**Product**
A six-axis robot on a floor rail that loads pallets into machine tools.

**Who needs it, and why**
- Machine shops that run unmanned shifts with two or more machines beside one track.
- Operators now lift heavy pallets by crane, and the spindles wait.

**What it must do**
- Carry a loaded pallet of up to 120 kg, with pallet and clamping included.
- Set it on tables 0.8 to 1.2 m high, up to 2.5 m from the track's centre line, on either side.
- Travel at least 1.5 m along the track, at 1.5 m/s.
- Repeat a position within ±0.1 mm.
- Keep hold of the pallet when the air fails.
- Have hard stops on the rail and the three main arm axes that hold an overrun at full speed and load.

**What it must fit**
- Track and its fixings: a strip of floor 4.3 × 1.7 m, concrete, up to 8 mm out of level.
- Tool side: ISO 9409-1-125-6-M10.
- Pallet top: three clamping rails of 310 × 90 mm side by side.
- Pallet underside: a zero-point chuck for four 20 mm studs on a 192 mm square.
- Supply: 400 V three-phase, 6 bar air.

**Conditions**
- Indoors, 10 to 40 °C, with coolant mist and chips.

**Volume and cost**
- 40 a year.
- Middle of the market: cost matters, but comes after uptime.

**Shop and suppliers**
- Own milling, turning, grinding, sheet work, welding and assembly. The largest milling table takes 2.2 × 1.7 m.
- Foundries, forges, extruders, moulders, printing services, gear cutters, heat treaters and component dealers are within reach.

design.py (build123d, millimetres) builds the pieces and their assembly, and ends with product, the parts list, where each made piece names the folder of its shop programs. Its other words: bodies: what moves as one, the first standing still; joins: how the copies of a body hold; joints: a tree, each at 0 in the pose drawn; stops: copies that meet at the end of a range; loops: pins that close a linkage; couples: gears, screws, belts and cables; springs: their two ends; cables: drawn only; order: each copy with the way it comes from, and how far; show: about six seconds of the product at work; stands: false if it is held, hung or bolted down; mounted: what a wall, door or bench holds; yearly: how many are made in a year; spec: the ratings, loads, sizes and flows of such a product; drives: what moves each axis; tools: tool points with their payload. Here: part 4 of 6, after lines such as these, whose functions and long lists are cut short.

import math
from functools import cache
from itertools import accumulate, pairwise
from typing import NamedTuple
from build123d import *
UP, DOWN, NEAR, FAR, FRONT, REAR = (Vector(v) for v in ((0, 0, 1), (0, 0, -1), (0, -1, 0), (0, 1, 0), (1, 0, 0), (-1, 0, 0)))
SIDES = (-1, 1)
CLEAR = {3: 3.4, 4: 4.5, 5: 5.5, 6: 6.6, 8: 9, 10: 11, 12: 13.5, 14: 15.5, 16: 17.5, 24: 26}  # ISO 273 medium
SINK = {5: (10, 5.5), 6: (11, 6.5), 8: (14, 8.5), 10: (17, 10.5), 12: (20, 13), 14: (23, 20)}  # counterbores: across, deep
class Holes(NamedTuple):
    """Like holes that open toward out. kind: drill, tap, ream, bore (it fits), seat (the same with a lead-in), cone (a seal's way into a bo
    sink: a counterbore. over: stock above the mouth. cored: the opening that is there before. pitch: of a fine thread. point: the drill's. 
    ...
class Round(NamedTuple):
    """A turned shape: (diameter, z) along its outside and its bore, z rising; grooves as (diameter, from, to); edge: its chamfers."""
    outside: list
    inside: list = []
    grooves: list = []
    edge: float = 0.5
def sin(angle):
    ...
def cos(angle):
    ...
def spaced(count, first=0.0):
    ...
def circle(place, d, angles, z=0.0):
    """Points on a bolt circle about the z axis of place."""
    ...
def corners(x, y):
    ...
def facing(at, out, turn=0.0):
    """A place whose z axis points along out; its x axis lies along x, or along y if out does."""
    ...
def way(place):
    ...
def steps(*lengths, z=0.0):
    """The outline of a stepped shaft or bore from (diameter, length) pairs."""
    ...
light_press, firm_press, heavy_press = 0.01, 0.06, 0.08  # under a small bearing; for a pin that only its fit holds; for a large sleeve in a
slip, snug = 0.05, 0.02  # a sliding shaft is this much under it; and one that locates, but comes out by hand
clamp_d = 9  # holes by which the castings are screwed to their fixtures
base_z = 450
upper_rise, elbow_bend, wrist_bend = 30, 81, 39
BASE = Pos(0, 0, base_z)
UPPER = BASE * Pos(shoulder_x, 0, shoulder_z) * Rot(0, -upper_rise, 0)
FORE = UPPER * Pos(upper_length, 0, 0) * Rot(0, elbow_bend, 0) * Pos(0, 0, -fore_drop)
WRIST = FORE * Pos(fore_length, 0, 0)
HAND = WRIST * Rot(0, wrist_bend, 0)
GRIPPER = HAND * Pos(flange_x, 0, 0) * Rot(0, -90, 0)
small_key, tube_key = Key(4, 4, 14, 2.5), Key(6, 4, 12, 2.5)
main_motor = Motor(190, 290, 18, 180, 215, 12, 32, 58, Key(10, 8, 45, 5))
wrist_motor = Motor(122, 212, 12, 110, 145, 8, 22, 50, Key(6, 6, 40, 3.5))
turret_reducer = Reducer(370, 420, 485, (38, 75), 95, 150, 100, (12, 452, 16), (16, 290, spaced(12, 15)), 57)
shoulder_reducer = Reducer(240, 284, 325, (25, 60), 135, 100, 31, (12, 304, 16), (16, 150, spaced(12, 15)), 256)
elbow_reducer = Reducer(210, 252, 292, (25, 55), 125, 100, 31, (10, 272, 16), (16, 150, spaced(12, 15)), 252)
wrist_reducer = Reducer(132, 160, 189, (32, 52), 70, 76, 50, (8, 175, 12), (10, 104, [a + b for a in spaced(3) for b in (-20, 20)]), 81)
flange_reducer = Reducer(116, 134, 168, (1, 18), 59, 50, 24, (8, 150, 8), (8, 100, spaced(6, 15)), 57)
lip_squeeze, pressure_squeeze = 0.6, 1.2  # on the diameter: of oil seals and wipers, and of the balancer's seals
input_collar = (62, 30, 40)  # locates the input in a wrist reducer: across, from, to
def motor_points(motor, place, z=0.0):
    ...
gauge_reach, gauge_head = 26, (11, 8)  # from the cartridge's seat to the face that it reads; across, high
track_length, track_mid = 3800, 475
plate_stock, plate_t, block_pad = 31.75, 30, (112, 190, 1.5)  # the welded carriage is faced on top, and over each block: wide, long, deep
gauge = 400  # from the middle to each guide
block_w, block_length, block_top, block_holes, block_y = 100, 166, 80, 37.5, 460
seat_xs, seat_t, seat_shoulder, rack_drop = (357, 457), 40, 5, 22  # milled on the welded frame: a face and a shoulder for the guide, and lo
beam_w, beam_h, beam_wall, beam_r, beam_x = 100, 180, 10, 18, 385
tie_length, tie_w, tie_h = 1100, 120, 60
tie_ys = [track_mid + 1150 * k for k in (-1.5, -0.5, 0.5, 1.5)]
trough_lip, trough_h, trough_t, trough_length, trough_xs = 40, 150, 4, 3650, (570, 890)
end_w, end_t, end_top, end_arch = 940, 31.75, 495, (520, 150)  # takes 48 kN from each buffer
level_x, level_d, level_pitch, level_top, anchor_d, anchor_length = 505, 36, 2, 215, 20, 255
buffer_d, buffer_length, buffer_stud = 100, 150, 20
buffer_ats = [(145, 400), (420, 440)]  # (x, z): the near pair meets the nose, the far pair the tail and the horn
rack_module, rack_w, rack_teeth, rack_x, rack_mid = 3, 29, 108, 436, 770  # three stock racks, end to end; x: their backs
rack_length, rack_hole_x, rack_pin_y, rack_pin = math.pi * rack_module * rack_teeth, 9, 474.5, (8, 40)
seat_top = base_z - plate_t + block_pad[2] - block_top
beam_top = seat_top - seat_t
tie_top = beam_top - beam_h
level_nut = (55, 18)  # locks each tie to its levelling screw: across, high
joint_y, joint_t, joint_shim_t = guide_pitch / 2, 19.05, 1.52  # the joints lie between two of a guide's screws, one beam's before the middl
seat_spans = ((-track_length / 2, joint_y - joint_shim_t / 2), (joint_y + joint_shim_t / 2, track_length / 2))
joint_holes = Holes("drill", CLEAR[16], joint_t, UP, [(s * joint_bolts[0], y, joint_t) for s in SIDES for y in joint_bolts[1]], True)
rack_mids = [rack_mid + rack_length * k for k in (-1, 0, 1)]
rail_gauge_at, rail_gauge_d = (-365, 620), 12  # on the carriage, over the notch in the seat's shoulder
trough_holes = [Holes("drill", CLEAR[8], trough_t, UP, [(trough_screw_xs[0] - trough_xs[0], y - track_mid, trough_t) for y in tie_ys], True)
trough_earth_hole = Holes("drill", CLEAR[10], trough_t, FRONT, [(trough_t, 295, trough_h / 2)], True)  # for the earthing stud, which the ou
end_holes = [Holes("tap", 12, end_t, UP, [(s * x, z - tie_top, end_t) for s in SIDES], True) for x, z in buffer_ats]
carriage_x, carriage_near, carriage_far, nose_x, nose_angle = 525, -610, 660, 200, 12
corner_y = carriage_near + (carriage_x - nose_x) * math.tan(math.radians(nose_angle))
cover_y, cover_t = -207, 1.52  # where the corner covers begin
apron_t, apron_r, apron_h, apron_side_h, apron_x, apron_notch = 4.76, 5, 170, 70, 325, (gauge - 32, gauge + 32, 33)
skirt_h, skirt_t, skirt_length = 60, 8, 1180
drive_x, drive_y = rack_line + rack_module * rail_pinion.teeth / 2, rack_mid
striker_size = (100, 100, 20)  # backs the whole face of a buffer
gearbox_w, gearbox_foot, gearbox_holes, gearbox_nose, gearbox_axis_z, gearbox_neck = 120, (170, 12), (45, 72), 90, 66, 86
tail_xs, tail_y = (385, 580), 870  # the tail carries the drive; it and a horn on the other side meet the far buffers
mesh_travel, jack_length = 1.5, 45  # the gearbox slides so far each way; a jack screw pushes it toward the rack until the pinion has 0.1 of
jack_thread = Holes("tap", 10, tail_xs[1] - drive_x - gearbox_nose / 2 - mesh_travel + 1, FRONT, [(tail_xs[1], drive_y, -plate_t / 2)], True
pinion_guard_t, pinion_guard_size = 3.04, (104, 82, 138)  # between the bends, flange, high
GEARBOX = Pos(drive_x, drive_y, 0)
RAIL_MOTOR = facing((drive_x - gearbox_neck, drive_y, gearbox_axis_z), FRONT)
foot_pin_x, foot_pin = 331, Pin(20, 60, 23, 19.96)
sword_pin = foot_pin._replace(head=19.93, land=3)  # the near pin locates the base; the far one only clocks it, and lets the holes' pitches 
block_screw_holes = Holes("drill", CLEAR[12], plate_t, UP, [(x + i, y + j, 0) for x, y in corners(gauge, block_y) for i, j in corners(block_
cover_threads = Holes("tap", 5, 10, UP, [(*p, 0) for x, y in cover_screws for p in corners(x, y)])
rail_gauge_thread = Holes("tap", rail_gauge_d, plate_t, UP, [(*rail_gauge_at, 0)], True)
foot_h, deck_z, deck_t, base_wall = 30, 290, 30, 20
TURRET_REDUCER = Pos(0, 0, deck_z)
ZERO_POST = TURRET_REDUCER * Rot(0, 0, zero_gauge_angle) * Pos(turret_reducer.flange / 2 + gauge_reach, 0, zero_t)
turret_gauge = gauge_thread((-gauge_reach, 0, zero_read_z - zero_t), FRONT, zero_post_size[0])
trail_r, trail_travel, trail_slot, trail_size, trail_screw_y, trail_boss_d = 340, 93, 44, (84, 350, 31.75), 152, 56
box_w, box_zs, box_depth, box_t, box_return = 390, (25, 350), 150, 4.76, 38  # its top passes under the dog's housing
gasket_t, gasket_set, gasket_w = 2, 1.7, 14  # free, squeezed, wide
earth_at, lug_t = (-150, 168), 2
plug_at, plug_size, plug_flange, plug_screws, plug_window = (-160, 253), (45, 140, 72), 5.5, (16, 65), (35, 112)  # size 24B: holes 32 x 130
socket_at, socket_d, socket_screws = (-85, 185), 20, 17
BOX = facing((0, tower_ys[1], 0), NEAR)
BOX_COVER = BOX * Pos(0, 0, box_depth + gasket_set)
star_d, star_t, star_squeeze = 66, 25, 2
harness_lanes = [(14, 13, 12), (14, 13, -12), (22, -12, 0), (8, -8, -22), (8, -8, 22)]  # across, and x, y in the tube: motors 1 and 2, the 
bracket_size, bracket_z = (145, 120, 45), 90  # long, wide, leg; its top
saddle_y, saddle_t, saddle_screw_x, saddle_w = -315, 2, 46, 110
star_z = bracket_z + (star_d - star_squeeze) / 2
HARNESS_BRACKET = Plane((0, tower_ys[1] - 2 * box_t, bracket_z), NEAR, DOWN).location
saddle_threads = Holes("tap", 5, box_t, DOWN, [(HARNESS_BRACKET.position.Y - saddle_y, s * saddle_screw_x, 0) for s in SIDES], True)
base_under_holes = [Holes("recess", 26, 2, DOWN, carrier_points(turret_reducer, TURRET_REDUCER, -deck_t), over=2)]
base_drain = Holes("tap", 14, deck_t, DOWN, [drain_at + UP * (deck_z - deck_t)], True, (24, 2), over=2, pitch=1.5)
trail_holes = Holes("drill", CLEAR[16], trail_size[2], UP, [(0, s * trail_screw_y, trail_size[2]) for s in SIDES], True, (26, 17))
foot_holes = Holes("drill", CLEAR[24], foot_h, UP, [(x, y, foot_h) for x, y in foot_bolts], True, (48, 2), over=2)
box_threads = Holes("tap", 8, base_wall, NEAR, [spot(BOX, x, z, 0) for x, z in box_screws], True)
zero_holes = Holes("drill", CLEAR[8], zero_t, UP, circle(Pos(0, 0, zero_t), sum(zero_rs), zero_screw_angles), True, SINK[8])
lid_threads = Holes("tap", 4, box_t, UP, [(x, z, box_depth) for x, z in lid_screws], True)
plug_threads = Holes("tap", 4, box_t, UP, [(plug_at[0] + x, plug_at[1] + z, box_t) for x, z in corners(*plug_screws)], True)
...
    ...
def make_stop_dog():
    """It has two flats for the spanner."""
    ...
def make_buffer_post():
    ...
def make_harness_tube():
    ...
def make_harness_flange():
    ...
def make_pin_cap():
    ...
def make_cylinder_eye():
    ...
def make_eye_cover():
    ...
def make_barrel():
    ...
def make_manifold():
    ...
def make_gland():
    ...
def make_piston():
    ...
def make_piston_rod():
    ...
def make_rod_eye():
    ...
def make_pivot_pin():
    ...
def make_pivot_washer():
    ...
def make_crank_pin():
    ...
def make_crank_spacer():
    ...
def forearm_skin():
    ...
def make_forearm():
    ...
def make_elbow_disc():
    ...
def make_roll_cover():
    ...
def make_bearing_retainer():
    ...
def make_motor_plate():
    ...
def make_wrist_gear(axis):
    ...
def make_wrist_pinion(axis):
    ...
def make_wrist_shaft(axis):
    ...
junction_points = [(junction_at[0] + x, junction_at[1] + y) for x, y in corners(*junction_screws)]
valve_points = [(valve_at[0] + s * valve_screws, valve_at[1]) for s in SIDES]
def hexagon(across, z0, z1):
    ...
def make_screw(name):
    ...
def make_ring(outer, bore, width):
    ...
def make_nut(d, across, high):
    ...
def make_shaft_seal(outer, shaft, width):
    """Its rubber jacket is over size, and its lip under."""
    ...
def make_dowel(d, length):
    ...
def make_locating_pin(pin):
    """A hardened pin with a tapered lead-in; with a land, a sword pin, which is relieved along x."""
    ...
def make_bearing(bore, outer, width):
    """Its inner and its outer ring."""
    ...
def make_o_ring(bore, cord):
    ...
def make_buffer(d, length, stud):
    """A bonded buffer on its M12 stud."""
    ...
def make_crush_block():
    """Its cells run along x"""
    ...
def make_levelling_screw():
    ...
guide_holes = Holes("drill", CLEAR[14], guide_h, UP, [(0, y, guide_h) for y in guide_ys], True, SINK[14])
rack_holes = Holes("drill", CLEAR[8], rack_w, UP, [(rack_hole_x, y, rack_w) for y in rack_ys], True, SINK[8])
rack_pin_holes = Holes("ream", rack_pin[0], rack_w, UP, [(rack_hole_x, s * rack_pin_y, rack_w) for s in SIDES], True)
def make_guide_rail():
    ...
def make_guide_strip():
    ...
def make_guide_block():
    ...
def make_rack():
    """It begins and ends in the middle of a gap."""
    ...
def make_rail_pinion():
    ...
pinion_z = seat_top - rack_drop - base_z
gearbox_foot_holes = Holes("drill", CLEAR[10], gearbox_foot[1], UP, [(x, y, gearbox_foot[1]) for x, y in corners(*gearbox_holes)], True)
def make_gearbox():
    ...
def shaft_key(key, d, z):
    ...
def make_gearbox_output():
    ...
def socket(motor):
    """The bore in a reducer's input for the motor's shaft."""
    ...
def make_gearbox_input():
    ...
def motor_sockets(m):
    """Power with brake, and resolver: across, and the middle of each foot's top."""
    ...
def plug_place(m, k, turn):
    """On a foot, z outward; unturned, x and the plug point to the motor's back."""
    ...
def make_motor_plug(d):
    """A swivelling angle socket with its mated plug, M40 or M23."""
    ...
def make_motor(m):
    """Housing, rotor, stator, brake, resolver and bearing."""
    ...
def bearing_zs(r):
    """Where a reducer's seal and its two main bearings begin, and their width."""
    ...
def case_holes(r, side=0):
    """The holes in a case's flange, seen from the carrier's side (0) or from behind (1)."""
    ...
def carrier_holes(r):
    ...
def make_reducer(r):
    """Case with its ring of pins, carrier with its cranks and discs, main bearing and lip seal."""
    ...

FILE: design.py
def make_centre_gear():
    with BuildPart() as part:
        toothed(Round(steps((turret_reducer.bore - 0.1, 20), (turret_reducer.bore + 12, 20), (turret_reducer.bore - 0.1, 20), (centre_gear.tip, centre_gear.z1 - centre_gear.z0), z=centre_gear.z0 - 60), steps((tube_d + 2, 85), z=centre_gear.z0 - 60), edge=0), centre_gear)
    return part.part


def make_input_shaft(r, reach):
    """From the motor's face, reach before the carrier, to the sun gear at the reducer's back."""
    with BuildPart() as part:
        turned(Round(steps((48, 62), (r.bore - 1, reach + r.length - 76), z=5)))
        socket(main_motor)
    return part.part


def make_roll_input():
    start, floor = shaft_xs[4][1] - roll_hub, shaft_xs[4][1] + shaft_float
    with BuildPart() as part:
        turned(Round(steps((wrist_reducer.bore - 0.1, roll_face - 8 - start), z=start), steps((shaft_ds[4], floor - start), (28, roll_face - 8 - floor), z=start)))
        add(rod(input_collar[0], roll_face - input_collar[2], roll_face - input_collar[1], 40))
        keyway(tube_key, shaft_ds[4], start, floor)
    return part.part


def make_mitre_input(mitre, d, key, r, start, end):
    """A reducer's input shaft, measured from the apex of the mitre gear that it carries."""
    with BuildPart() as part:
        add([rod(d, mitre[2], start), rod(r.bore - 0.1, start, end)])
        if r is wrist_reducer:
            add(rod(input_collar[0], head_y + input_collar[1], head_y + input_collar[2]))
        shaft_key(key, d, mitre[2] + 8)
    return part.part


def make_mitre(mitre, bore, key):
    """A straight mitre gear about z, its apex at the origin; a tooth stands on +x."""
    (module, teeth, z0, z1, hub), bore = mitre, bore - light_press
    pitch, cone = module * teeth / 2, module * teeth / 2 / cos(45)
    toe, tip, root, front = 0.7, module, -1.25 * module, max(bore / 2 + 2.5, hub / 2 - 4)
    at = lambda rise, share: (share * (pitch + rise * cos(45)), share * (pitch - rise * cos(45)))  # (radius, z) on the back cone
    side = [(at(r - cone, 1), 180 / teeth - half / cos(45)) for r, half in flank(module, 2 * cone / module, (0, 0.3, 0.65, 1.1))[-4:]]
    near, far = ([Vector(z * r / h * cos(s * half), z * r / h * sin(s * half), z) for s in SIDES for (r, h), half in [(at(root, 1), side[0][1]), *side[1:]][::s]] for z in (0.6 * pitch, 1.2 * pitch))
    gap = sewn([Face(Wire.make_polygon(points)) for points in (near, far, *((near[k - 1], near[k], far[k], far[k - 1]) for k in range(len(near))))])
    with BuildPart() as part:
        add(revolved([(bore / 2, z0), (front, z0), (front, at(root - 1, toe)[1]), at(root - 1, toe), at(tip, toe), at(tip, 1), at(root - 2, 1), (hub / 2, at(root - 2, 1)[1]), (hub / 2, z1), (bore / 2, z1)]))
        add([Rot(0, 0, a) * gap for a in spaced(teeth, 180 / teeth)], mode=Mode.SUBTRACT)
        keyway(key, bore, 0, z1)
    return part.part


def make_accumulator():
    r, length = accumulator_d / 2, accumulator_length
    with BuildPart() as part:
        with BuildSketch(Plane.XZ):
            for wall, mode in ((0, Mode.ADD), (7, Mode.SUBTRACT)):
                half = [(26, 24 + wall), (r - wall, 62 + wall / 2), (r - wall, 128 - wall / 2), (28, 176 - wall)]
                add(cut_out([*half, *((-x, z) for x, z in half[::-1])], 34 - wall), mode=mode)
            Rectangle(r + 1, 3 * length, align=(Align.MIN, Align.CENTER), mode=Mode.INTERSECT)
        revolve(axis=Axis.Z)
        add([rod(18, -12, 0), hexagon(36, 0, 14), rod(34, 14, 29), rod(2 * r + 3, 90, 98, 2 * r - 4), rod(46, 170, 183), rod(28, 183, length)])
        add([revolved([(16, 24), (36, 24), (38, 27), (38, 42), (16, 27)]), revolved([(36, 159), (36, 175), (33, 178), (20, 178), (20, 173)])])  # the collars at both ends
        add(rod(oil_d, -12, 40), mode=Mode.SUBTRACT)
    return part.part


bellows_xs = (manifold_xs[1] + 2, pin_span - rod_eye_end + cuff + 1)


def make_bellows():
    """The wide cuff lies on the gland's flange, the narrow one on the neck of the rod's eye."""
    length, discs, (vent_d, vent_circle, vent_angles) = bellows_xs[1] - bellows_xs[0], 2 * bellows_folds + 1, bellows_vents
    z0, z1 = cuff + 5, length - cuff - 1
    step = (z1 - z0) / discs
    folds = [(bellows_root_d / 2 if k % 2 else bellows_d / 2 - cuff_t, z0 + k * step) for k in range(1, discs)]
    inside = [(manifold_d / 2, 0), (manifold_d / 2, z0), *folds, (rod_eye_neck / 2, z1), (rod_eye_neck / 2, length)]
    with BuildPart() as part:
        add(revolved([*((r + cuff_t, z) for r, z in inside), *inside[::-1]]))
        turned(Round(steps((manifold_d + 2 * (cuff_t + cuff_bead[0]), cuff_bead[1])), steps((manifold_d, cuff_bead[1])), edge=0))
        add([Pos(p) * rod(vent_d, z1 - step, z1) for p in circle(Pos(), vent_circle, vent_angles)], mode=Mode.SUBTRACT)
    return part.part


def make_hose_clip(seat):
    """Its band, drawn tight on a cuff that lies on that seat."""
    return make_ring(seat + 2 * cuff_t + 1.4, seat + 2 * cuff_t - 0.2, cuff - 2)


plug_holes = Holes("drill", CLEAR[4], plug_flange, UP, [(x, y, plug_flange) for x, y in corners(*plug_screws)], True)
socket_holes = Holes("drill", CLEAR[4], 3, UP, [(s * socket_screws, 0, 3) for s in SIDES], True)


def make_motor_connector():
    """A bulkhead housing with its hood and locking lever."""
    wide, long, high = plug_size
    with BuildPart() as part:
        extrude(oblong((-wide / 2, wide / 2), (-long / 2, long / 2), 4), plug_flange)
        extrude(oblong((2 - wide / 2, wide / 2 - 2), (10 - long / 2, long / 2 - 10), 8), high)
        extrude(oblong((1 - plug_window[0] / 2, plug_window[0] / 2 - 1), (1 - plug_window[1] / 2, plug_window[1] / 2 - 1), 3), -14)
        add(facing((0, 10 - long / 2, high - 24), NEAR) * rod(40, 0, 20))
        add(facing((0, -10 - long / 2, high - 24), NEAR) * rod(20, 0, 22))
        add([brick((wide / 2 - 2, wide / 2 + 14), (y - 5, y + 5), (16, 28)) for y in (-48, 48)] + [brick((wide / 2 + 6, wide / 2 + 14), (-62, 62), (22, 58))])
        holes(plug_holes)
    return part.part


def make_data_connector():
    with BuildPart() as part:
        with BuildSketch():
            SlotCenterToCenter(2 * socket_screws, 12)
            Circle(14)
        extrude(amount=3)
        add([rod(socket_d - 0.4, -12, 0), rod(23, 3, 34)])
        add(rod(17, 24, 34), mode=Mode.SUBTRACT)
        holes(socket_holes)
    return part.part


def make_grommet(d, wall, bore):
    """Its groove takes a wall from z = 0 down."""
    return plain(Round(steps((d + 6, 2), (d, wall), (d + 6, 2), z=-wall - 2), steps((bore, wall + 4), z=-wall - 2), edge=0))


def make_cable_star():
    """Each lead is pressed in through a slit from the rim; the slits close as the star is squeezed."""
    return plain(Round(steps((star_d, star_t)), edge=2), *(Holes("drill", d, star_t, UP, [(x, y, star_t)], True) for d, x, y in harness_lanes))


def make_saddle_clip():
    """A strap with two feet on z = 0; its arch runs along y."""
    bore = star_d - star_squeeze
    with BuildPart() as part:
        with BuildSketch(Plane.XZ):
            Rectangle(saddle_w, saddle_t, align=(Align.CENTER, Align.MIN))
            SlotCenterToCenter(bore, bore + 2 * saddle_t, rotation=90)
            SlotCenterToCenter(bore, bore, rotation=90, mode=Mode.SUBTRACT)
        extrude(amount=star_t / 2, both=True)
        split(bisect_by=Plane.XY)
        holes(Holes("drill", CLEAR[5], saddle_t, UP, [(s * saddle_screw_x, 0, saddle_t) for s in SIDES], True))
    return part.part


def make_stud_part(thread, reach, head, high):
    """A plug, gauge or fitting: a hexagon on a thread."""
    with BuildPart() as part:
        add([rod(thread, -reach, 0), hexagon(head, 0, high)])
    return part.part


def make_cable_gland(lead):
    """Its cap nut has closed the seal on the lead."""
    with BuildPart() as part:
        add([make_stud_part(16, 8, 20, 4), hexagon(20, 7, 15), revolved([(0, 0), (8, 0), (8, 8), (9.5, 8), (9.5, 17), (7, 20), (0, 20)])])
        add(rod(lead, -8, 20), mode=Mode.SUBTRACT)
    return part.part


def make_gauge(thread, reach):
    """A zeroing cartridge under its cap; the point of its pin stands 1 from the face that it reads."""
    with BuildPart() as part:
        add([make_stud_part(thread, reach - 3, gauge_head[0] + thread - 8, gauge_head[1]), revolved([(0, -reach), (1.5, 1.5 - reach), (1.5, 0), (0, 0)])])
    return part.part


def make_circlip(d, groove, t, band=0):
    """A ring for a shaft, or for a bore if the groove is the wider; its gap lies on -x."""
    band = band or 0.1 * d + 0.6
    with BuildPart() as part:
        add(rod(groove + 2 * band, 0, t, groove) if groove < d else rod(groove, 0, t, groove - 1.6 * band))
        add(brick((-d, 0), (-band / 3, band / 3), (0, t)), mode=Mode.SUBTRACT)
    return part.part


def make_guide_ring(d, bore):
    with BuildPart() as part:
        add(rod(d, 0, guide_band[1], bore))
        add(brick((-d, 0), (-1, 1), (0, guide_band[1])), mode=Mode.SUBTRACT)
    return part.part


def make_earth_lug():
    """A ring lug on its toothed washer; the barrel points along y."""
    with BuildPart() as part:
        add([rod(16, 0, lug_t), brick((-3, 3), (0, 16), (0, lug_t)), facing((0, 12, 3.5), FAR) * rod(7, 0, 12)])
        add(rod(CLEAR[8], 0, lug_t), mode=Mode.SUBTRACT)
    return part.part


def make_plug(d, length, key=0):
    """A headless plug that ends at z = 0."""
    with BuildPart() as part:
        turned(Round(steps((d, length), z=-length)))
        if key:
            add(hexagon(key, -length / 2, 0), mode=Mode.SUBTRACT)
    return part.part


def make_pressure_gauge():
    """Its dial stands on top of the stem, and looks along x."""
    with BuildPart() as part:
        add([make_stud_part(10, 8, 14, 10), facing((-10, 0, 28), FRONT) * rod(40, 0, 22)])
    return part.part


def make_test_coupling():
    with BuildPart() as part:
        add([make_stud_part(10, 8, 17, 8), rod(19, 12, 34), rod(14, 8, 12)])
    return part.part


def make_groove_seal(groove, lip):
    """A seal that fills a groove (diameter, from, to); its lip has that diameter."""
    d, z0, z1 = groove
    heel = lip + (1.6 if lip < d else -1.6)
    with BuildPart() as part:
        add(revolved([(d / 2, z0), (d / 2, z1), (heel / 2, z1), (lip / 2, (3 * z0 + z1) / 4), (heel / 2, z0)]))
    return part.part


def make_chuck_stud():
    d, proud, sunk = stud_size
    return plain(Round([(10, -15), (10, 0), (d - 0.01, 0), (d - 0.01, sunk + 4), (14, sunk + 7), (14, sunk + 9), (d - 1, sunk + 12), (d - 4, sunk + proud)], edge=0))


def make_lead_clip():
    """A P-clip; its loop runs along x."""
    with BuildPart() as part:
        add([brick((-clip_w / 2, clip_w / 2), (-clip_w / 2, clip_reach), (0, 1.5)), facing((-clip_w / 2, clip_reach, clip_rise), FRONT) * rod(2 * clip_rise - 0.2, 0, clip_w, clip_bore)])
        add(rod(CLEAR[6], 0, 1.5), mode=Mode.SUBTRACT)
    return part.part


def clip_post_thread(high):
    return Holes("tap", 6, 10, UP, [(0, 0, high)])


def make_clip_post(high):
    with BuildPart() as part:
        add(make_stud_part(6, clip_post_stud, 10, high))
        holes(clip_post_thread(high))
    return part.part


def make_sensor_distributor():
    with BuildPart() as part:
        extrude(centred(*distributor_size[:2], 4), distributor_size[2])
        holes(distributor_holes)
    return part.part


def make_air_fitting():
    with BuildPart() as part:
        add(make_stud_part(10, 7, 13, 18))
        add(rod(4, -7, 18), mode=Mode.SUBTRACT)
    return part.part


spacer_thread = Holes("tap", 3, 6, UP, [(0, 0, spacer_h)])


def make_spacer():
    with BuildPart() as part:
        add(make_stud_part(3, 6, 5.5, spacer_h))
        holes(spacer_thread)
    return part.part


junction_threads = Holes("tap", 5, 10, UP, [(x, y, 0) for x, y in corners(*junction_screws)])
valve_threads = Holes("tap", 5, 10, UP, [(s * valve_screws, 0, 0) for s in SIDES])


def make_hung_box(size, threads):
    with BuildPart() as part:
        extrude(oblong((-size[0] / 2, size[0] / 2), (-size[1] / 2, size[1] / 2), 5), -size[2])
        holes(threads)
    return part.part


vise_holes = Holes("drill", CLEAR[10], vise_size[2], UP, [(s * vise_screw_x, 0, vise_size[2]) for s in SIDES], True, (SINK[10][0], 26))


def make_vise(jaws):
    """A clamping rail with stepped jaws."""
    (length, wide, high), (long, tall) = vise_size, jaw_size
    half = [(long / 2 + 2, high), (long / 2 + 2, high + work_lift), (long / 2, high + work_lift), (long / 2, high + tall - 6), (long / 2 - 8, high + tall)]
    with BuildPart() as part:
        add(brick((-length / 2, length / 2), (-wide / 2, wide / 2), (0, high)))
        add([brick((-length, length), (s * (wide / 2 - 4), s * wide), (20, 30)) for s in SIDES], mode=Mode.SUBTRACT)
        for x in jaws:
            extrude(Plane.XZ * Pos(x, 0) * cut_out([*half, *((-a, b) for a, b in half[::-1])]), wide / 2 - 1, both=True)
        holes(vise_holes)
    return part.part


# Where the pieces stand

TRACK = Pos(0, track_mid, 0)
SEATS = [TRACK * Rot(0, 0, a) * Pos(0, 0, beam_top) for a in (180, 0)]
BEAMS = [seat * Pos(beam_x, 0, -beam_h / 2) for seat in SEATS]
JOINTS = [beam * facing((0, seat_spans[0][1], 0), NEAR) for beam in BEAMS]  # on the face of each long beam's flange
END_PLATES = [facing((0, track_mid + s * (track_length / 2 + end_t), tie_top), NEAR) * Rot(0, 90 - 90 * s, 0) for s in SIDES]
TROUGH_WALLS = [Pos(x, track_mid, tie_top) * Rot(0, 0, a) for x, a in zip(trough_xs, (0, 180))]
FEET = [Pos(s * level_x, y, 0) for y in tie_ys for s in SIDES]
GUIDES = [Pos(s * gauge, track_mid, seat_top) for s in SIDES]
RACKS = [Pos(rack_x, y, seat_top - rack_drop) for y in rack_mids]
STRIKERS = [*(facing((s * buffer_ats[0][0], carriage_near + apron_t, base_z - plate_t - striker_size[1] / 2), FAR) for s in SIDES), *(facing((s * buffer_ats[1][0], tail_y, buffer_ats[1][1]), FAR) for s in SIDES)]
CORNER_COVERS = [BASE * Pos(0, 0, cover_t * (x != y)) * Rot(180 * (y < 0), 180 * (x < 0), 0) for x, y in corners(1, 1)]
PINION = BASE * GEARBOX * Rot(0, 0, 180)
PINION_GUARD = Plane((drive_x + pinion_guard_size[0] / 2, drive_y, -plate_t - pinion_guard_size[2] / 2), FAR, REAR).location
STOP_GUIDE = BASE * Pos(trail_r, 0, deck_z)
TRAILER = STOP_GUIDE * Pos(0, 0, trail_size[2] + trail_play)
SLIDER = BASE * DOG_HOUSING * Pos(0, 0, -crush_size[2] - slider_play)
turret_pinion_turn = meshing(turret_motor_angle, centre_gear, turret_pinion)
TURRET_PINION = BASE * Pos(*tuple(TURRET_MOTOR.position)[:2], turret_pinion_z) * Rot(0, 0, turret_pinion_turn)
TURRET_ROTOR = BASE * facing(TURRET_MOTOR.position, DOWN, -turret_pinion_turn)
RESOLVER = BASE * RESOLVER_BOX
BOARD = RESOLVER * Pos(0, 0, resolver_wall + spacer_h)
PIVOT_PIN = BASE * facing((pivot_at[0], pivot_face, pivot_at[1]), NEAR)
PIVOT_WASHER = PIVOT_PIN * Pos(0, 0, pivot_face - balancer_y + roller_w / 2)
CRANK_PIN = UPPER * facing((crank_at[0], arm_outer, crank_at[1]), NEAR, cap_angle)
CYLINDER = BALANCER * facing((0, 0, 0), FRONT)
PISTON = CYLINDER * Pos(0, 0, rod_x - piston_length)
EYE_COVER = BALANCER * facing((0, -eye_t / 2, 0), NEAR)
ROD_EYE = BALANCER * Pos(pin_span, 0, 0)
ROLLERS = [frame * facing((0, roller_w / 2, 0), NEAR) for frame in (BALANCER, ROD_EYE)]
shaft_turns = {4: 0, 5: 180, 6: 0}
SHAFTS = {axis: FORE * facing((0, 0, 0), FRONT, turn) for axis, turn in shaft_turns.items()}
ROTORS = {axis: FORE * facing(WRIST_MOTORS[axis].position, FRONT, meshing(a, wrist_gear, wrist_pinion)) for axis, a in motor_angles.items()}
DRESS = FORE * Pos(0, 0, dress_z)
GUARD = FORE * Pos(motor_x, 0, guard_z)
HOLDERS = [FORE * Pos(x, y, ledge_z) for x, y in holder_places]
SHELLS = [FORE * SHELL * Rot(0, 0, a) for a in (0, 180)]
QUILL = WRIST * facing((quill_x, 0, 0), FRONT)
BEND_INPUT = WRIST * facing((0, 0, 0), NEAR, 180 + 180 / large_mitre[1])
cross_turn = 180 + 180 / small_mitre[1] - wrist_bend
CROSS = [HAND * facing((x, 0, 0), FAR, cross_turn) for x in (0, transfer_x)]
IDLER = HAND * facing((transfer_span, cheek_far, 0), FAR, meshing(0, transfer_gear, idler_gear, cross_turn))
FLANGE_INPUT = HAND * facing((transfer_x, 0, 0), FRONT, 180 / small_mitre[1] - cross_turn)
GEAR_COVER = HAND * facing((0, cheek_far, 0), FAR)
WRIST_CAP = HAND * facing((0, cheek_near, 0), NEAR)
LOCKING = GRIPPER * LOCK
VISES = [GRIPPER * PALLET * Pos(0, y, 0) for y in vise_ys]
REDUCERS = {"Turret": (turret_reducer, [BASE * TURRET_REDUCER]), "Shoulder": (shoulder_reducer, [BASE * SHOULDER_REDUCER]), "Elbow": (elbow_reducer, [FORE * ELBOW_REDUCER]),
            "Wrist": (wrist_reducer, [FORE * ROLL_REDUCER, WRIST * BEND_REDUCER]), "Flange": (flange_reducer, [HAND * FLANGE_REDUCER])}
BEND_CASE = HAND * BEND_REDUCER
MAIN_MOTORS = [BASE * TURRET_MOTOR, BASE * SHOULDER_MOTOR, FORE * ELBOW_MOTOR]
SMALL_MOTORS = [*(FORE * WRIST_MOTORS[axis] for axis in shaft_ds), BASE * RAIL_MOTOR]
plug_turns = {"Main": (0, 0, -90), "Small": (0, 180, 180, 90)}  # those of motors 5 and 6 point forward, under the dress plate
PLUGS = {size: [[frame * plug_place(m, k, turn) for frame, turn in zip(frames, plug_turns[size])] for k in (0, 1)] for size, m, frames in (("Main", main_motor, MAIN_MOTORS), ("Small", wrist_motor, SMALL_MOTORS))}


def heads(frames, row, lift=0.0):
    """Where the screws of a row of holes bear: in its counterbores, or lift above its mouths."""
    rows = row if isinstance(row, list) else [row]
    return [frame * facing(Vector(p) + h.out * (lift - (h.sink[1] if h.sink else 0)), h.out) for frame in (frames if isinstance(frames, list) else [frames]) for h in rows for p in h.at]


def at_points(frame, points, z):
    return [frame * Pos(x, y, z) for x, y in points]


def motor_heads(motor, frame):
    return [facing(p, -way(frame)) for p in motor_points(motor, frame, -motor.flange)]


def blanked(frame, skin, row, count):
    """Where plugs close the first holes of a row, a little under the casting's surface."""
    mouths = [max((hit for hit, _ in skin.find_intersection_points(Axis(p, row.out))), key=row.out.dot) for p in row.at[:count]]
    return [frame * facing(p - row.out * 1.5, row.out) for p in mouths]

POSTS = [*heads(BASE, turret_near_holes[-1], stop_pilot[1]), *heads(FORE, fore_near_holes[-1], stop_pilot[1]), TRAILER]
TAPER_PLUGS = {"cylinder": heads(BALANCER, oil_plugs[1]), "upper arm": heads(UPPER * ARM_ELBOW, elbow_ports), "forearm": heads(FORE, [*roll_ports, bulkhead_plugs]) + heads(FORE, nose_plugs, -1), "wrist": heads(WRIST, neck_ports)}
GAUGES = heads(BASE, shoulder_gauge) + heads(FORE, elbow_gauge) + heads(WRIST, roll_gauge) + heads(HAND, bend_gauge) + heads(GEAR_COVER, flange_gauge) + heads(BASE * ZERO_POST, turret_gauge)
ENTRIES = heads(RESOLVER, resolver_entries)
NECK_POST, GRIPPER_POST = heads(WRIST, neck_clip_thread)[0], heads(GRIPPER, gripper_clip_thread)[0] * Rot(0, 0, 90)
CLIP_SEATS = [*heads(FORE, lead_clip_threads), NECK_POST * Pos(0, 0, neck_post_h), *heads(GEAR_COVER, hand_clip_thread), GRIPPER_POST * Pos(0, 0, gripper_post_h)]  # x runs along the lead
clip_sides = (1, 1, 1, -1, -1)
LEAD_CLIPS = [seat * Rot(0, 0, 90 - 90 * s) for seat, s in zip(CLIP_SEATS, clip_sides)]
CLIP_EYES = [seat * Pos(0, s * clip_reach, clip_rise) for seat, s in zip(CLIP_SEATS, clip_sides)]
STARS = [BASE * facing((0, saddle_y - star_t / 2, star_z), FAR, 180), BASE * Pos(0, 0, tube_zs[1] - star_t)]
ROLL_COVER = FORE * facing((roll_cover_x, 0, 0), FRONT)
HARNESS_TUBES = [UPPER * HARNESS_FLANGE * Pos(0, 0, harness_flange[2]), FORE * FORE_TUBE]
# Screws that carry the joints are class 12.9. All threads are locked with adhesive; the flanges of motors and reducers, the elbow's disc, the motor plate, the gear cover, the wrist cap and the resolver box are laid in anaerobic sealant.
screws = {  # name: size, body, places
    "Joint screw": ("ISO4762 M16x60", "track", heads(JOINTS, joint_holes)),
    "Guide screw": ("ISO4762 M14x45", "track", heads(GUIDES, guide_holes)),
    "Rack screw": ("ISO4762 M8x35", "track", heads(RACKS, rack_holes)),
    "Trough screw": ("ISO4762 M8x20", "track", heads(TROUGH_WALLS, trough_holes)),
    "Trough stud": ("ISO4762 M10x35", "track", heads(TROUGH_WALLS[1], trough_earth_hole)),
    "Block screw": ("ISO4762 M12x30", "carriage", heads(BASE, block_screw_holes)),
    "Corner screw": ("ISO7380 M5x10", "carriage", heads(BASE, cover_threads, cover_t)),
    "Gearbox screw": ("ISO4762 M10x30", "carriage", heads(BASE * GEARBOX, gearbox_foot_holes)),
    "Jack screw": (f"ISO4026 M10x{jack_length}", "carriage", [BASE * GEARBOX * facing(((gearbox_nose - slip) / 2 + jack_length, 0, -plate_t / 2), FRONT)]),
    "Pinion screw": ("ISO4762 M12x30", "rail pinion", [PINION * facing((0, 0, pinion_z - 6), DOWN)]),
    "Rail motor screw": ("ISO4762 M8x25", "carriage", motor_heads(wrist_motor, SMALL_MOTORS[3])),
    "Foot bolt": ("ISO4017 M24x60", "carriage", heads(BASE, foot_holes, 4)),
    "Base screw": ("ISO4762 M16x50", "carriage", heads(BASE, base_under_holes, -2)),
    "Bracket screw": ("ISO4762 M8x25", "carriage", heads(BASE * TURRET_REDUCER, zero_holes)),
    "Stop guide screw": ("ISO4762 M16x40", "carriage", heads(STOP_GUIDE, trail_holes)),
    "Box screw": ("ISO4762 M8x20", "carriage", heads(BASE, box_threads, box_t)[:-1]),
    "Earth screw": ("ISO4762 M8x20", "carriage", heads(BASE, box_threads, box_t + lug_t)[-1:]),
    "Saddle screw, thread lock": ("ISO7380 M5x10", "carriage", heads(BASE * HARNESS_BRACKET, saddle_threads, saddle_t)),
    "Box cover screw": ("ISO7380 M4x12", "carriage", heads(BASE * BOX, lid_threads, box_t + gasket_set)),
    "Connector screw": ("ISO4762 M4x10", "carriage", heads(BASE * BOX_COVER, plug_threads, plug_flange) + heads(BASE * BOX_COVER, socket_threads, 3)),
    "Turret case screw": ("ISO4762 M12x55", "turret", heads(BASE * TURRET_REDUCER, case_holes(turret_reducer))),
    "Dog screw": ("ISO4762 M12x40", "turret", heads(BASE * DOG_HOUSING, dog_housing_holes)),
    "Turret motor screw": ("ISO4762 M12x35", "turret", motor_heads(main_motor, MAIN_MOTORS[0])),
    "Shoulder carrier screw": ("ISO4762 M16x50", "turret", heads(BASE, turret_far_holes[2], -2)),
    "Shoulder motor screw": ("ISO4762 M12x35", "turret", motor_heads(main_motor, MAIN_MOTORS[1])),
    "Resolver box screw": ("ISO4762 M6x18", "turret", heads(RESOLVER, resolver_floor_holes)),
    "Board screw": ("ISO4762 M3x6", "turret", at_points(BOARD, corners(*board_holes), board_t)),
    "Resolver lid screw": ("ISO7380 M4x12", "turret", heads(RESOLVER, resolver_lid_threads, resolver_lid_t + gasket_set)),
    "Pivot screw": ("ISO4762 M12x25", "turret", [PIVOT_WASHER * Pos(0, 0, 6)]),
    "Eye cover screw": ("ISO7380 M5x16", "cylinder", heads(EYE_COVER, eye_cover_holes)),
    "Gland screw": ("ISO4762 M8x20", "cylinder", heads(BALANCER * GLAND, gland_holes)),
    "Shoulder case screw": ("ISO4762 M12x55", "upper arm", heads(UPPER * ARM_SHOULDER, case_holes(shoulder_reducer))),
    "Elbow case screw": ("ISO4762 M10x45", "upper arm", heads(UPPER * ARM_ELBOW, case_holes(elbow_reducer))),
    "Crank screw": ("ISO4762 M12x35", "upper arm", heads(UPPER, crank_screw_hole)),
    "Pin cap screw": ("ISO7380 M6x12", "upper arm", [CRANK_PIN * Pos(0, 0, cap_t)]),
    "Harness screw": ("ISO4762 M6x18", "upper arm", heads(UPPER, harness_threads, harness_flange[2])),
    "Elbow carrier screw": ("ISO4762 M16x60", "forearm", heads(FORE * ELBOW_DISC, elbow_disc_holes)),
    "Elbow motor screw": ("ISO4762 M12x35", "forearm", motor_heads(main_motor, MAIN_MOTORS[2])),
    "Roll case screw": ("ISO4762 M8x35", "forearm", heads(FORE * ROLL_REDUCER, case_holes(wrist_reducer))),
    "Motor plate screw": ("ISO4762 M8x30", "forearm", heads(FORE, motor_plate_screws)),
    "Retainer screw": ("ISO7380 M5x12", "forearm", heads(FORE, retainer_threads, retainer_size[2])),
    "Lead clip screw": ("ISO7380 M6x10", "forearm", [clip * Pos(0, 0, 1.5) for clip in LEAD_CLIPS[:2]]),
    "Neck clip screw": ("ISO7380 M6x10", "wrist", [LEAD_CLIPS[2] * Pos(0, 0, 1.5)]),
    "Hand clip screw": ("ISO7380 M6x10", "hand", [LEAD_CLIPS[3] * Pos(0, 0, 1.5)]),
    "Gripper clip screw": ("ISO7380 M6x10", "gripper", [LEAD_CLIPS[4] * Pos(0, 0, 1.5)]),
    "Distributor screw": ("ISO4762 M4x25", "gripper", heads(GRIPPER * DISTRIBUTOR, distributor_holes)),
    "Wrist motor screw": ("ISO4762 M8x25", "forearm", [place for frame in SMALL_MOTORS[:3] for place in motor_heads(wrist_motor, frame)]),
    "Guard screw": ("ISO4762 M6x14", "forearm", heads(FORE, guard_threads, guard_t)),
    "Dress screw": ("ISO4762 M8x20", "forearm", heads(FORE, dress_threads, dress_t)),
    "Hanger screw": ("ISO7380 M5x12", "forearm", at_points(DRESS, junction_points + valve_points, dress_t)),
    "Holder screw": ("ISO4762 M6x50", "forearm", heads(HOLDERS, holder_holes[0])),
    "Shell screw": ("ISO7380 M4x12", "forearm", heads(FORE, shell_threads, (shell_d - spigot_d) / 2 - 1)),
    "Roll carrier screw": ("ISO4762 M10x70", "wrist", heads(FORE * ROLL_REDUCER, carrier_holes(wrist_reducer))),
    "Bend carrier screw": ("ISO4762 M10x70", "wrist", heads(WRIST * BEND_REDUCER, carrier_holes(wrist_reducer))),
    "Bend case screw": ("ISO4762 M8x35", "hand", heads(BEND_CASE, case_holes(wrist_reducer, 1))),
    "Cap set screw": ("ISO4026 M5x12", "hand", heads(WRIST_CAP, wrist_cap_screws, -0.5)),
    "Gear cover screw": ("ISO4762 M5x25", "hand", heads(GEAR_COVER, gear_cover_holes[0])),
    "Flange case screw": ("ISO4762 M8x25", "hand", heads(HAND * FLANGE_REDUCER, case_holes(flange_reducer))),
    "Tool flange screw": ("ISO4762 M8x20", "gripper", heads(GRIPPER, tool_flange_screws)),
    "Gripper screw": ("ISO4762 M10x50", "gripper", heads(GRIPPER, gripper_screws)),
    "Lock cap screw": ("ISO4762 M5x20", "gripper", heads(LOCKING, lock_cap_holes)),
    "Coupling screw": ("ISO4762 M8x40", "gripper", heads(GRIPPER, coupling_screws)),
    "Vise screw": ("ISO4762 M10x40", "gripper", heads(VISES, vise_holes)),
}


def screwed(name):
    size, _, places = screws[name]
    return [place * make_screw(size) for place in places]


def each(places, shape):
    return [place * shape for place in places]


def along(frame, *zs):
    return [frame * Pos(0, 0, z) for z in zs]


if __name__ == "__main__":
    reducers = {name: make_reducer(r) for name, (r, _) in REDUCERS.items()}
    rings = {name: [place for frame in frames for place in along(frame, *bearing_zs(r)[1:3])] for name, (r, frames) in REDUCERS.items()}
    seals = {name: [frame * Pos(0, 0, bearing_zs(r)[0]) for frame in frames] for name, (r, frames) in REDUCERS.items()}
    main, small = make_motor(main_motor), make_motor(wrist_motor)
    motor_rings = lambda motor, frames: [place for frame in frames for place in along(frame, -0.1 * motor.length, -0.71 * motor.length)]
    rings_6001, rings_6005, rings_6008, rings_6201, rings_6909 = (make_bearing(*size) for size in ((12, 28, 8), (25, 47, 12), (40, 68, 15), (12, 32, 10), (45, 68, 12)))
    pivot_rings, crank_rings = make_bearing(50, 90, roller_w), make_bearing(40, 80, roller_w)
    places_6001 = [SHAFTS[6] * Pos(0, 0, shaft_xs[6][0]), *(place for frame in CROSS for place in along(frame, cartridge_ys[0], cartridge_ys[1] - 8))]
    places_6005 = along(QUILL, 0, quill_length - 12)
    place_6008, place_6909 = SHAFTS[4] * Pos(0, 0, bulkhead_x), CROSS[0] * Pos(0, 0, cheek_far - 14)
    assembly = Compound(children=[
        *each([Pos(0, y, tie_top) for y in tie_ys], make_tie()),  # Tie
        *each([Pos(tie_length / 2, y, tie_top) for y in tie_ys], make_outrigger()),  # Outrigger
        *each(BEAMS, make_beam()),  # Beam
        *each(BEAMS, make_short_beam()),  # Short beam
        *each([place for frame in JOINTS for place in along(frame, 0, -joint_shim_t - joint_t)], make_joint_flange()),  # Joint flange
        *each([frame * Pos(0, 0, -joint_shim_t) for frame in JOINTS], make_joint_shim()),  # Joint shim
        *screwed("Joint screw"),  # Joint screw
        *each([place * Rot(180, 0, 0) for place in heads(JOINTS, joint_holes, -2 * joint_t - joint_shim_t)], make_nut(16, 24, 14.8)),  # Joint nut
        *each(SEATS, make_guide_seat()),  # Guide seat
        *each(SEATS, make_short_guide_seat()),  # Short guide seat
        *each(END_PLATES, make_end_plate()),  # End plate
        *each(heads(END_PLATES[0], end_holes[0]) + heads(END_PLATES[1], end_holes[1]), make_buffer(buffer_d, buffer_length, buffer_stud)),  # Rail buffer
        *each(TROUGH_WALLS, make_trough_wall()),  # Trough wall
        *screwed("Trough screw"),  # Trough screw
        *screwed("Trough stud"),  # Trough stud
        heads(TROUGH_WALLS[1], trough_earth_hole, -trough_t)[0] * Rot(180, 0, 0) * make_nut(10, 16, 8.4),  # Trough nut-1
        *each(FEET, make_floor_plate()),  # Floor plate
        *each(FEET, make_levelling_screw()),  # Levelling screw
        *each([foot * Pos(0, 0, tie_top) for foot in FEET], make_nut(level_d, *level_nut)),  # Levelling nut
        *each([foot * Pos(0, 0, anchor_length + 1) for foot in FEET], make_screw(f"ROD M{anchor_d}x{anchor_length}")),  # Anchor
        *each([foot * Pos(0, 0, level_top) for foot in FEET], make_nut(anchor_d, 30, 18)),  # Anchor nut
        *each(GUIDES, make_guide_rail()),  # Guide rail
        *screwed("Guide screw"),  # Guide screw
        *each(GUIDES, make_guide_strip()),  # Guide strip
        *each(RACKS, make_rack()),  # Rack
        *each(heads(RACKS, rack_pin_holes, -rack_pin[1] - 2), make_dowel(*rack_pin)),  # Rack pin
        *screwed("Rack screw"),  # Rack screw
        *each(at_points(Pos(), corners(gauge, block_y), seat_top), make_guide_block()),  # Guide block
        BASE * make_carriage_plate(),  # Carriage plate-1
        BASE * facing((0, carriage_near, -plate_t), FAR) * Rot(0, 0, 180) * make_front_apron(),  # Front apron-1
        BASE * facing((0, carriage_far, -plate_t), NEAR) * make_rear_apron(),  # Rear apron-1
        *each([BASE * Pos(s * (carriage_x - skirt_t / 2), (carriage_far + corner_y) / 2, -plate_t) for s in SIDES], make_side_skirt()),  # Side skirt
        BASE * PINION_GUARD * make_pinion_guard(),  # Pinion guard-1
        *each(STRIKERS, make_striker()),  # Striker
        *each(heads(BASE, rail_gauge_thread), make_gauge(rail_gauge_d, base_z - seat_top - seat_shoulder - 1)),  # Rail gauge
        *screwed("Block screw"),  # Block screw
        *each(CORNER_COVERS, make_corner_cover()),  # Corner cover
        *screwed("Corner screw"),  # Corner screw
        BASE * GEARBOX * make_gearbox(),  # Gearbox-1
        PINION * make_gearbox_output(),  # Gearbox output-1
        SMALL_MOTORS[3] * make_gearbox_input(),  # Gearbox input-1
        PINION * Pos(0, 0, pinion_z) * make_rail_pinion(),  # Rail pinion-1
        PINION * Pos(0, 0, pinion_z - 6) * make_pinion_washer(),  # Pinion washer-1
        *screwed("Pinion screw"),  # Pinion screw
        *screwed("Gearbox screw"),  # Gearbox screw
        *screwed("Jack screw"),  # Jack screw
        *each(heads(BASE, jack_thread), make_nut(10, 16, 8.4)),  # Jack nut
        *screwed("Rail motor screw"),  # Rail motor screw
        BASE * Pos(-foot_pin_x, -foot_pin_x, 0) * make_locating_pin(foot_pin),  # Foot pin-1
        BASE * Pos(foot_pin_x, foot_pin_x, 0) * Rot(0, 0, 45) * make_locating_pin(sword_pin),  # Sword pin-1
        BASE * make_base(),  # Base-1
        *each(heads(BASE, foot_holes), make_ring(44, 25, 4)),  # Foot washer
        *screwed("Foot bolt"),  # Foot bolt
        *screwed("Base screw"),  # Base screw
        BASE * TURRET_REDUCER * make_zero_bracket(),  # Zero bracket-1
        *screwed("Bracket screw"),  # Bracket screw
        BASE * ZERO_POST * make_zero_post(),  # Zero post-1
        STOP_GUIDE * make_stop_guide(),  # Stop guide-1
        *screwed("Stop guide screw"),  # Stop guide screw
        TRAILER * make_stop_shoe(),  # Stop shoe-1
        BASE * BOX * make_connection_box(),  # Connection box-1
        *each([BASE * BOX * Pos(x, 0, 0) * Rot(0, -90, 0) for x in (-box_half, box_w / 2)], make_box_side()),  # Box side
        BASE * HARNESS_BRACKET * make_harness_bracket(),  # Harness bracket-1
        *each(STARS, make_cable_star()),  # Cable star
        BASE * Pos(0, saddle_y, bracket_z) * make_saddle_clip(),  # Saddle clip-1
        *screwed("Saddle screw, thread lock"),  # Saddle screw, thread lock
        BASE * BOX * Pos(0, 0, box_depth - (gasket_t - gasket_set) / 2) * make_box_gasket(),  # Box gasket-1
        *screwed("Box screw"),  # Box screw
        BASE * BOX * Pos(*earth_at, box_t) * make_earth_lug(),  # Earth lug-1
        *screwed("Earth screw"),  # Earth screw
        BASE * BOX_COVER * make_box_cover(),  # Box cover-1
        *screwed("Box cover screw"),  # Box cover screw
        BASE * BOX_COVER * Pos(*plug_at, box_t) * make_motor_connector(),  # Motor connector-1
        BASE * BOX_COVER * Pos(*socket_at, box_t) * make_data_connector(),  # Data connector-1
        *screwed("Connector screw"),  # Connector screw
        BASE * TURRET_REDUCER * reducers["Turret"][0],  # Turret reducer case-1
        BASE * TURRET_REDUCER * reducers["Turret"][1],  # Turret reducer carrier-1
        *each(rings["Turret"], reducers["Turret"][2]),  # Turret reducer bearing
        *each(seals["Turret"], reducers["Turret"][3]),  # Turret reducer seal
        BASE * TURRET_REDUCER * make_centre_gear(),  # Centre gear-1
        *screwed("Turret case screw"),  # Turret case screw
        BASE * make_turret(),  # Turret-1
        BASE * make_cable_tube(),  # Cable tube-1

        BASE * TURRET_REDUCER * make_shaft_seal(*tube_seal),  # Tube seal-1
        BASE * FINGER * make_zero_finger(),  # Zero finger-1
        BASE * DOG_HOUSING * make_dog_housing(),  # Dog housing-1
        SLIDER * make_turret_dog(),  # Turret dog-1
        *each([SLIDER * Pos(s * (slider_length + crush_size[0]) / 2, 0, 0) for s in SIDES], make_crush_block()),  # Crush block
        *screwed("Dog screw"),  # Dog screw
        TURRET_PINION * make_turret_pinion(),  # Turret pinion-1
        *each(MAIN_MOTORS, main[0]),  # Main motor housing
        *each([TURRET_ROTOR, *MAIN_MOTORS[1:]], main[1]),  # Main motor rotor
        *each(MAIN_MOTORS, main[2]),  # Main motor stator
        *each(MAIN_MOTORS, main[3]),  # Main motor brake
        *each(MAIN_MOTORS, main[4]),  # Main motor resolver
        *each(motor_rings(main_motor, MAIN_MOTORS), main[5]),  # Main motor bearing
        *each(SMALL_MOTORS, small[0]),  # Small motor housing
        *each([*(ROTORS[axis] for axis in shaft_ds), SMALL_MOTORS[3]], small[1]),  # Small motor rotor
        *each(SMALL_MOTORS, small[2]),  # Small motor stator
        *each(SMALL_MOTORS, small[3]),  # Small motor brake
        *each(SMALL_MOTORS, small[4]),  # Small motor resolver
        *each(motor_rings(wrist_motor, SMALL_MOTORS), small[5]),  # Small motor bearing
        *each(PLUGS["Main"][0], make_motor_plug(motor_sockets(main_motor)[0][0])),  # Main motor power plug
        *each(PLUGS["Main"][1], make_motor_plug(motor_sockets(main_motor)[1][0])),  # Main motor signal plug
        *each(PLUGS["Small"][0], make_motor_plug(motor_sockets(wrist_motor)[0][0])),  # Small motor power plug
        *each(PLUGS["Small"][1], make_motor_plug(motor_sockets(wrist_motor)[1][0])),  # Small motor signal plug
        *screwed("Turret motor screw"),  # Turret motor screw
        RESOLVER * make_resolver_box(),  # Resolver box-1
        *screwed("Resolver box screw"),  # Resolver box screw
        *each(heads(RESOLVER, spacer_threads), make_spacer()),  # Board spacer
        BOARD * Rot(0, 0, 180) * make_resolver_board(),  # Resolver board-1
        *screwed("Board screw"),  # Board screw
        ENTRIES[0] * make_cable_gland(entry_ds[0]),  # Data gland-1
        *each(ENTRIES[1:3], make_cable_gland(entry_ds[1])),  # Lead gland
        ENTRIES[3] * make_cable_gland(entry_ds[3]),  # Trunk gland-1
        BASE * facing((port_at[0], turret_far, port_at[1]), FAR) * make_grommet(port_d, turret_wall, port_d - 12),  # Turret grommet-1
        RESOLVER * Pos(0, 0, resolver_size[2] - (gasket_t - gasket_set) / 2) * make_resolver_gasket(),  # Resolver gasket-1
        RESOLVER * Pos(0, 0, resolver_size[2] + gasket_set) * make_resolver_lid(),  # Resolver lid-1
        *screwed("Resolver lid screw"),  # Resolver lid screw
        *each(POSTS, make_buffer_post()),  # Buffer post
        *each([post * Pos(0, 0, post_collar) for post in POSTS], make_ring(stop_d, post_d - 1, post_length - post_collar)),  # Arm buffer
        *each(heads(BASE, turret_plugs) + heads(HAND, hand_plug) + heads(BASE, [turret_filler, base_drain]) + heads(FORE, gear_room_plugs), make_stud_part(14, 12, 17, 6)),  # Oil plug
        *each(GAUGES, make_gauge(8, gauge_reach - 1)),  # Gauge cartridge
        *each([*blanked(BASE, turret_skin(), turret_clamps[1], 6), *(place for k, count in ((0, 2), (1, 2), (3, 3), (4, 3)) for place in blanked(FORE, forearm_skin(), fore_clamps[k], count)),
               *blanked(UPPER, upper_arm_skin(), arm_pad_clamps, 4)], make_plug(clamp_d + 0.3, 8)),  # Blanking plug
        UPPER * ARM_SHOULDER * reducers["Shoulder"][0],  # Shoulder reducer case-1
        BASE * SHOULDER_REDUCER * reducers["Shoulder"][1],  # Shoulder reducer carrier-1
        *each(rings["Shoulder"], reducers["Shoulder"][2]),  # Shoulder reducer bearing
        *each(seals["Shoulder"], reducers["Shoulder"][3]),  # Shoulder reducer seal
        MAIN_MOTORS[1] * make_input_shaft(shoulder_reducer, shoulder_motor_y - shoulder_face),  # Shoulder input-1
        *screwed("Shoulder case screw"),  # Shoulder case screw
        *screwed("Shoulder carrier screw"),  # Shoulder carrier screw
        *screwed("Shoulder motor screw"),  # Shoulder motor screw
        UPPER * make_upper_arm(),  # Upper arm-1
        *each(heads(UPPER, dog_threads, stop_pilot[1]), make_stop_dog()),  # Stop dog
        UPPER * facing((arm_ports[0], arm_inner - arm_land, 0), FAR) * make_grommet(arm_port_d, arm_wall, 64),  # Arm grommet-1
        UPPER * HARNESS_FLANGE * make_harness_flange(),  # Harness flange-1
        *screwed("Harness screw"),  # Harness screw
        *each(HARNESS_TUBES, make_harness_tube()),  # Harness tube
        *each([tube * Pos(0, 0, harness_tube[2]) for tube in HARNESS_TUBES], plain(tube_bush_shape)),  # Tube bush
        CRANK_PIN * make_crank_pin(),  # Crank pin-1
        *screwed("Crank screw"),  # Crank screw
        CRANK_PIN * Pos(math.dist(cap_at, crank_at), 0, 0) * make_pin_cap(),  # Pin cap-1
        *screwed("Pin cap screw"),  # Pin cap screw
        PIVOT_PIN * make_pivot_pin(),  # Pivot pin-1
        PIVOT_WASHER * make_pivot_washer(),  # Pivot washer-1
        *screwed("Pivot screw"),  # Pivot screw
        ROLLERS[0] * pivot_rings[0],  # Pivot inner ring-1
        ROLLERS[0] * pivot_rings[1],  # Pivot outer ring-1
        BALANCER * make_cylinder_eye(),  # Cylinder eye-1
        EYE_COVER * make_eye_cover(),  # Eye cover-1
        *screwed("Eye cover screw"),  # Eye cover screw
        CYLINDER * make_barrel(),  # Barrel-1
        BALANCER * make_manifold(),  # Manifold-1
        *each(heads(BALANCER, oil_plugs[0]), make_plug(10, 8, 5)),  # Burst disc
        *each([place for places in TAPER_PLUGS.values() for place in places], make_plug(10, 8, 5)),  # Oil way plug
        heads(BALANCER, service_ports)[0] * make_pressure_gauge(),  # Pressure gauge-1
        heads(BALANCER, service_ports)[1] * make_test_coupling(),  # Test coupling-1
        *each(heads(BALANCER, eye_grease) + heads(ROD_EYE, rod_eye_grease), make_stud_part(6, 6, 7, 3)),  # Grease nipple
        *each([BALANCER * place for place in ACCUMULATORS], make_accumulator()),  # Accumulator
        BALANCER * GLAND * make_gland(),  # Gland-1
        *screwed("Gland screw"),  # Gland screw
        PISTON * make_piston(),  # Piston-1
        BALANCER * GLAND * Pos(0, 0, -11) * make_o_ring(gland_d - 5, 3),  # Bore seal-1
        BALANCER * GLAND * make_groove_seal(rod_seal_groove, rod_d - pressure_squeeze),  # Rod seal-1
        BALANCER * GLAND * make_groove_seal(wiper_groove, rod_d - lip_squeeze),  # Rod wiper-1
        *each(along(BALANCER * GLAND, *(z for _, z, _ in rod_guide_grooves)), make_guide_ring(rod_guide_grooves[0][0], rod_d + slip)),  # Rod guide
        PISTON * Pos(0, 0, piston_grooves[0][1]) * make_guide_ring(bore_d - slip, piston_grooves[0][0]),  # Piston guide-1
        PISTON * make_groove_seal(piston_grooves[1], bore_d + pressure_squeeze),  # Piston seal-1
        PISTON * Pos(0, 0, piston_length - 2) * make_o_ring(17, 2),  # Piston O-ring-1
        CYLINDER * Pos(0, 0, rod_x) * make_piston_rod(),  # Piston rod-1
        ROD_EYE * make_rod_eye(),  # Rod eye-1
        ROLLERS[1] * crank_rings[0],  # Crank inner ring-1
        ROLLERS[1] * crank_rings[1],  # Crank outer ring-1
        ROLLERS[1] * Pos(0, 0, roller_w) * make_circlip(*crank_clip),  # Crank circlip-1
        ROLLERS[1] * Rot(180, 0, 0) * make_crank_spacer(),  # Crank spacer-1
        CYLINDER * Pos(0, 0, bellows_xs[0]) * make_bellows(),  # Bellows-1
        CYLINDER * Pos(0, 0, bellows_xs[0] + cuff_bead[1]) * make_hose_clip(manifold_d),  # Gland clip-1
        CYLINDER * Pos(0, 0, bellows_xs[1] - cuff + 1) * make_hose_clip(rod_eye_neck),  # Bellows clip-1
        UPPER * ARM_ELBOW * reducers["Elbow"][0],  # Elbow reducer case-1
        FORE * ELBOW_REDUCER * reducers["Elbow"][1],  # Elbow reducer carrier-1
        *each(rings["Elbow"], reducers["Elbow"][2]),  # Elbow reducer bearing
        *each(seals["Elbow"], reducers["Elbow"][3]),  # Elbow reducer seal
        MAIN_MOTORS[2] * make_input_shaft(elbow_reducer, elbow_motor_y - elbow_face),  # Elbow input-1
        *screwed("Elbow case screw"),  # Elbow case screw
        FORE * ELBOW_DISC * make_elbow_disc(),  # Elbow disc-1
        FORE * ELBOW_DISC * Pos(0, 0, elbow_disc_t) * Rot(180, 0, 0) * make_shaft_seal(*elbow_seal),  # Elbow seal-1
        *screwed("Elbow carrier screw"),  # Elbow carrier screw
        *screwed("Elbow motor screw"),  # Elbow motor screw
        FORE * make_forearm(),  # Forearm-1
        FORE * make_motor_plate(),  # Motor plate-1
        FORE * facing(Vector(plate_pins[0]) + FRONT * plate_pin.depth, REAR) * make_dowel(plate_pin.d, plate_pin.length),  # Plate pin-1
        FORE * PLATE_PIN * make_locating_pin(plate_pin),  # Plate sword pin-1
        ROLL_COVER * make_roll_cover(),  # Roll cover-1
        ROLL_COVER * Pos(0, 0, 3) * make_shaft_seal(*roll_seal),  # Roll seal-1
        FORE * BULKHEAD * Pos(0, 0, -24) * make_shaft_seal(*bulkhead_seal),  # Bulkhead seal-1
        FORE * BULKHEAD * make_bearing_retainer(),  # Bearing retainer-1
        *screwed("Retainer screw"),  # Retainer screw
        *each(along(SHAFTS[4], *clip_xs[4]), make_circlip(*clip_sizes[4])),  # Roll circlip
        *each(along(SHAFTS[5], *clip_xs[5]), make_circlip(*clip_sizes[5], 1.5)),  # Bend circlip
        *each(along(SHAFTS[6], *clip_xs[6]), make_circlip(*clip_sizes[6])),  # Flange circlip
        *each(LEAD_CLIPS, make_lead_clip()),  # Lead clip
        *screwed("Lead clip screw"),  # Lead clip screw
        NECK_POST * make_clip_post(neck_post_h),  # Neck post-1
        *screwed("Neck clip screw"),  # Neck clip screw
        *screwed("Hand clip screw"),  # Hand clip screw
        GRIPPER_POST * make_clip_post(gripper_post_h),  # Gripper post-1
        *screwed("Gripper clip screw"),  # Gripper clip screw
        *screwed("Motor plate screw"),  # Motor plate screw
        *screwed("Wrist motor screw"),  # Wrist motor screw
        ROTORS[4] * Pos(0, 0, pinion_hubs[4] + 5) * make_wrist_pinion(4),  # Roll pinion-1
        ROTORS[5] * Pos(0, 0, pinion_hubs[5] + 5) * make_wrist_pinion(5),  # Bend pinion-1
        ROTORS[6] * Pos(0, 0, pinion_hubs[6] + 5) * make_wrist_pinion(6),  # Flange pinion-1
        SHAFTS[4] * Pos(0, 0, gear_xs[4]) * make_wrist_gear(4),  # Roll gear-1
        SHAFTS[5] * Pos(0, 0, gear_xs[5]) * make_wrist_gear(5),  # Bend gear-1
        SHAFTS[6] * Pos(0, 0, gear_xs[6]) * make_wrist_gear(6),  # Flange gear-1
        SHAFTS[4] * make_wrist_shaft(4),  # Roll shaft-1
        SHAFTS[5] * make_wrist_shaft(5),  # Bend shaft-1
        SHAFTS[6] * make_wrist_shaft(6),  # Flange shaft-1
        *each([SHAFTS[axis] * key_place(tube_key, shaft_ds[axis], z) for axis in (4, 5) for z in key_xs[axis]], make_key(tube_key)),  # Tube key
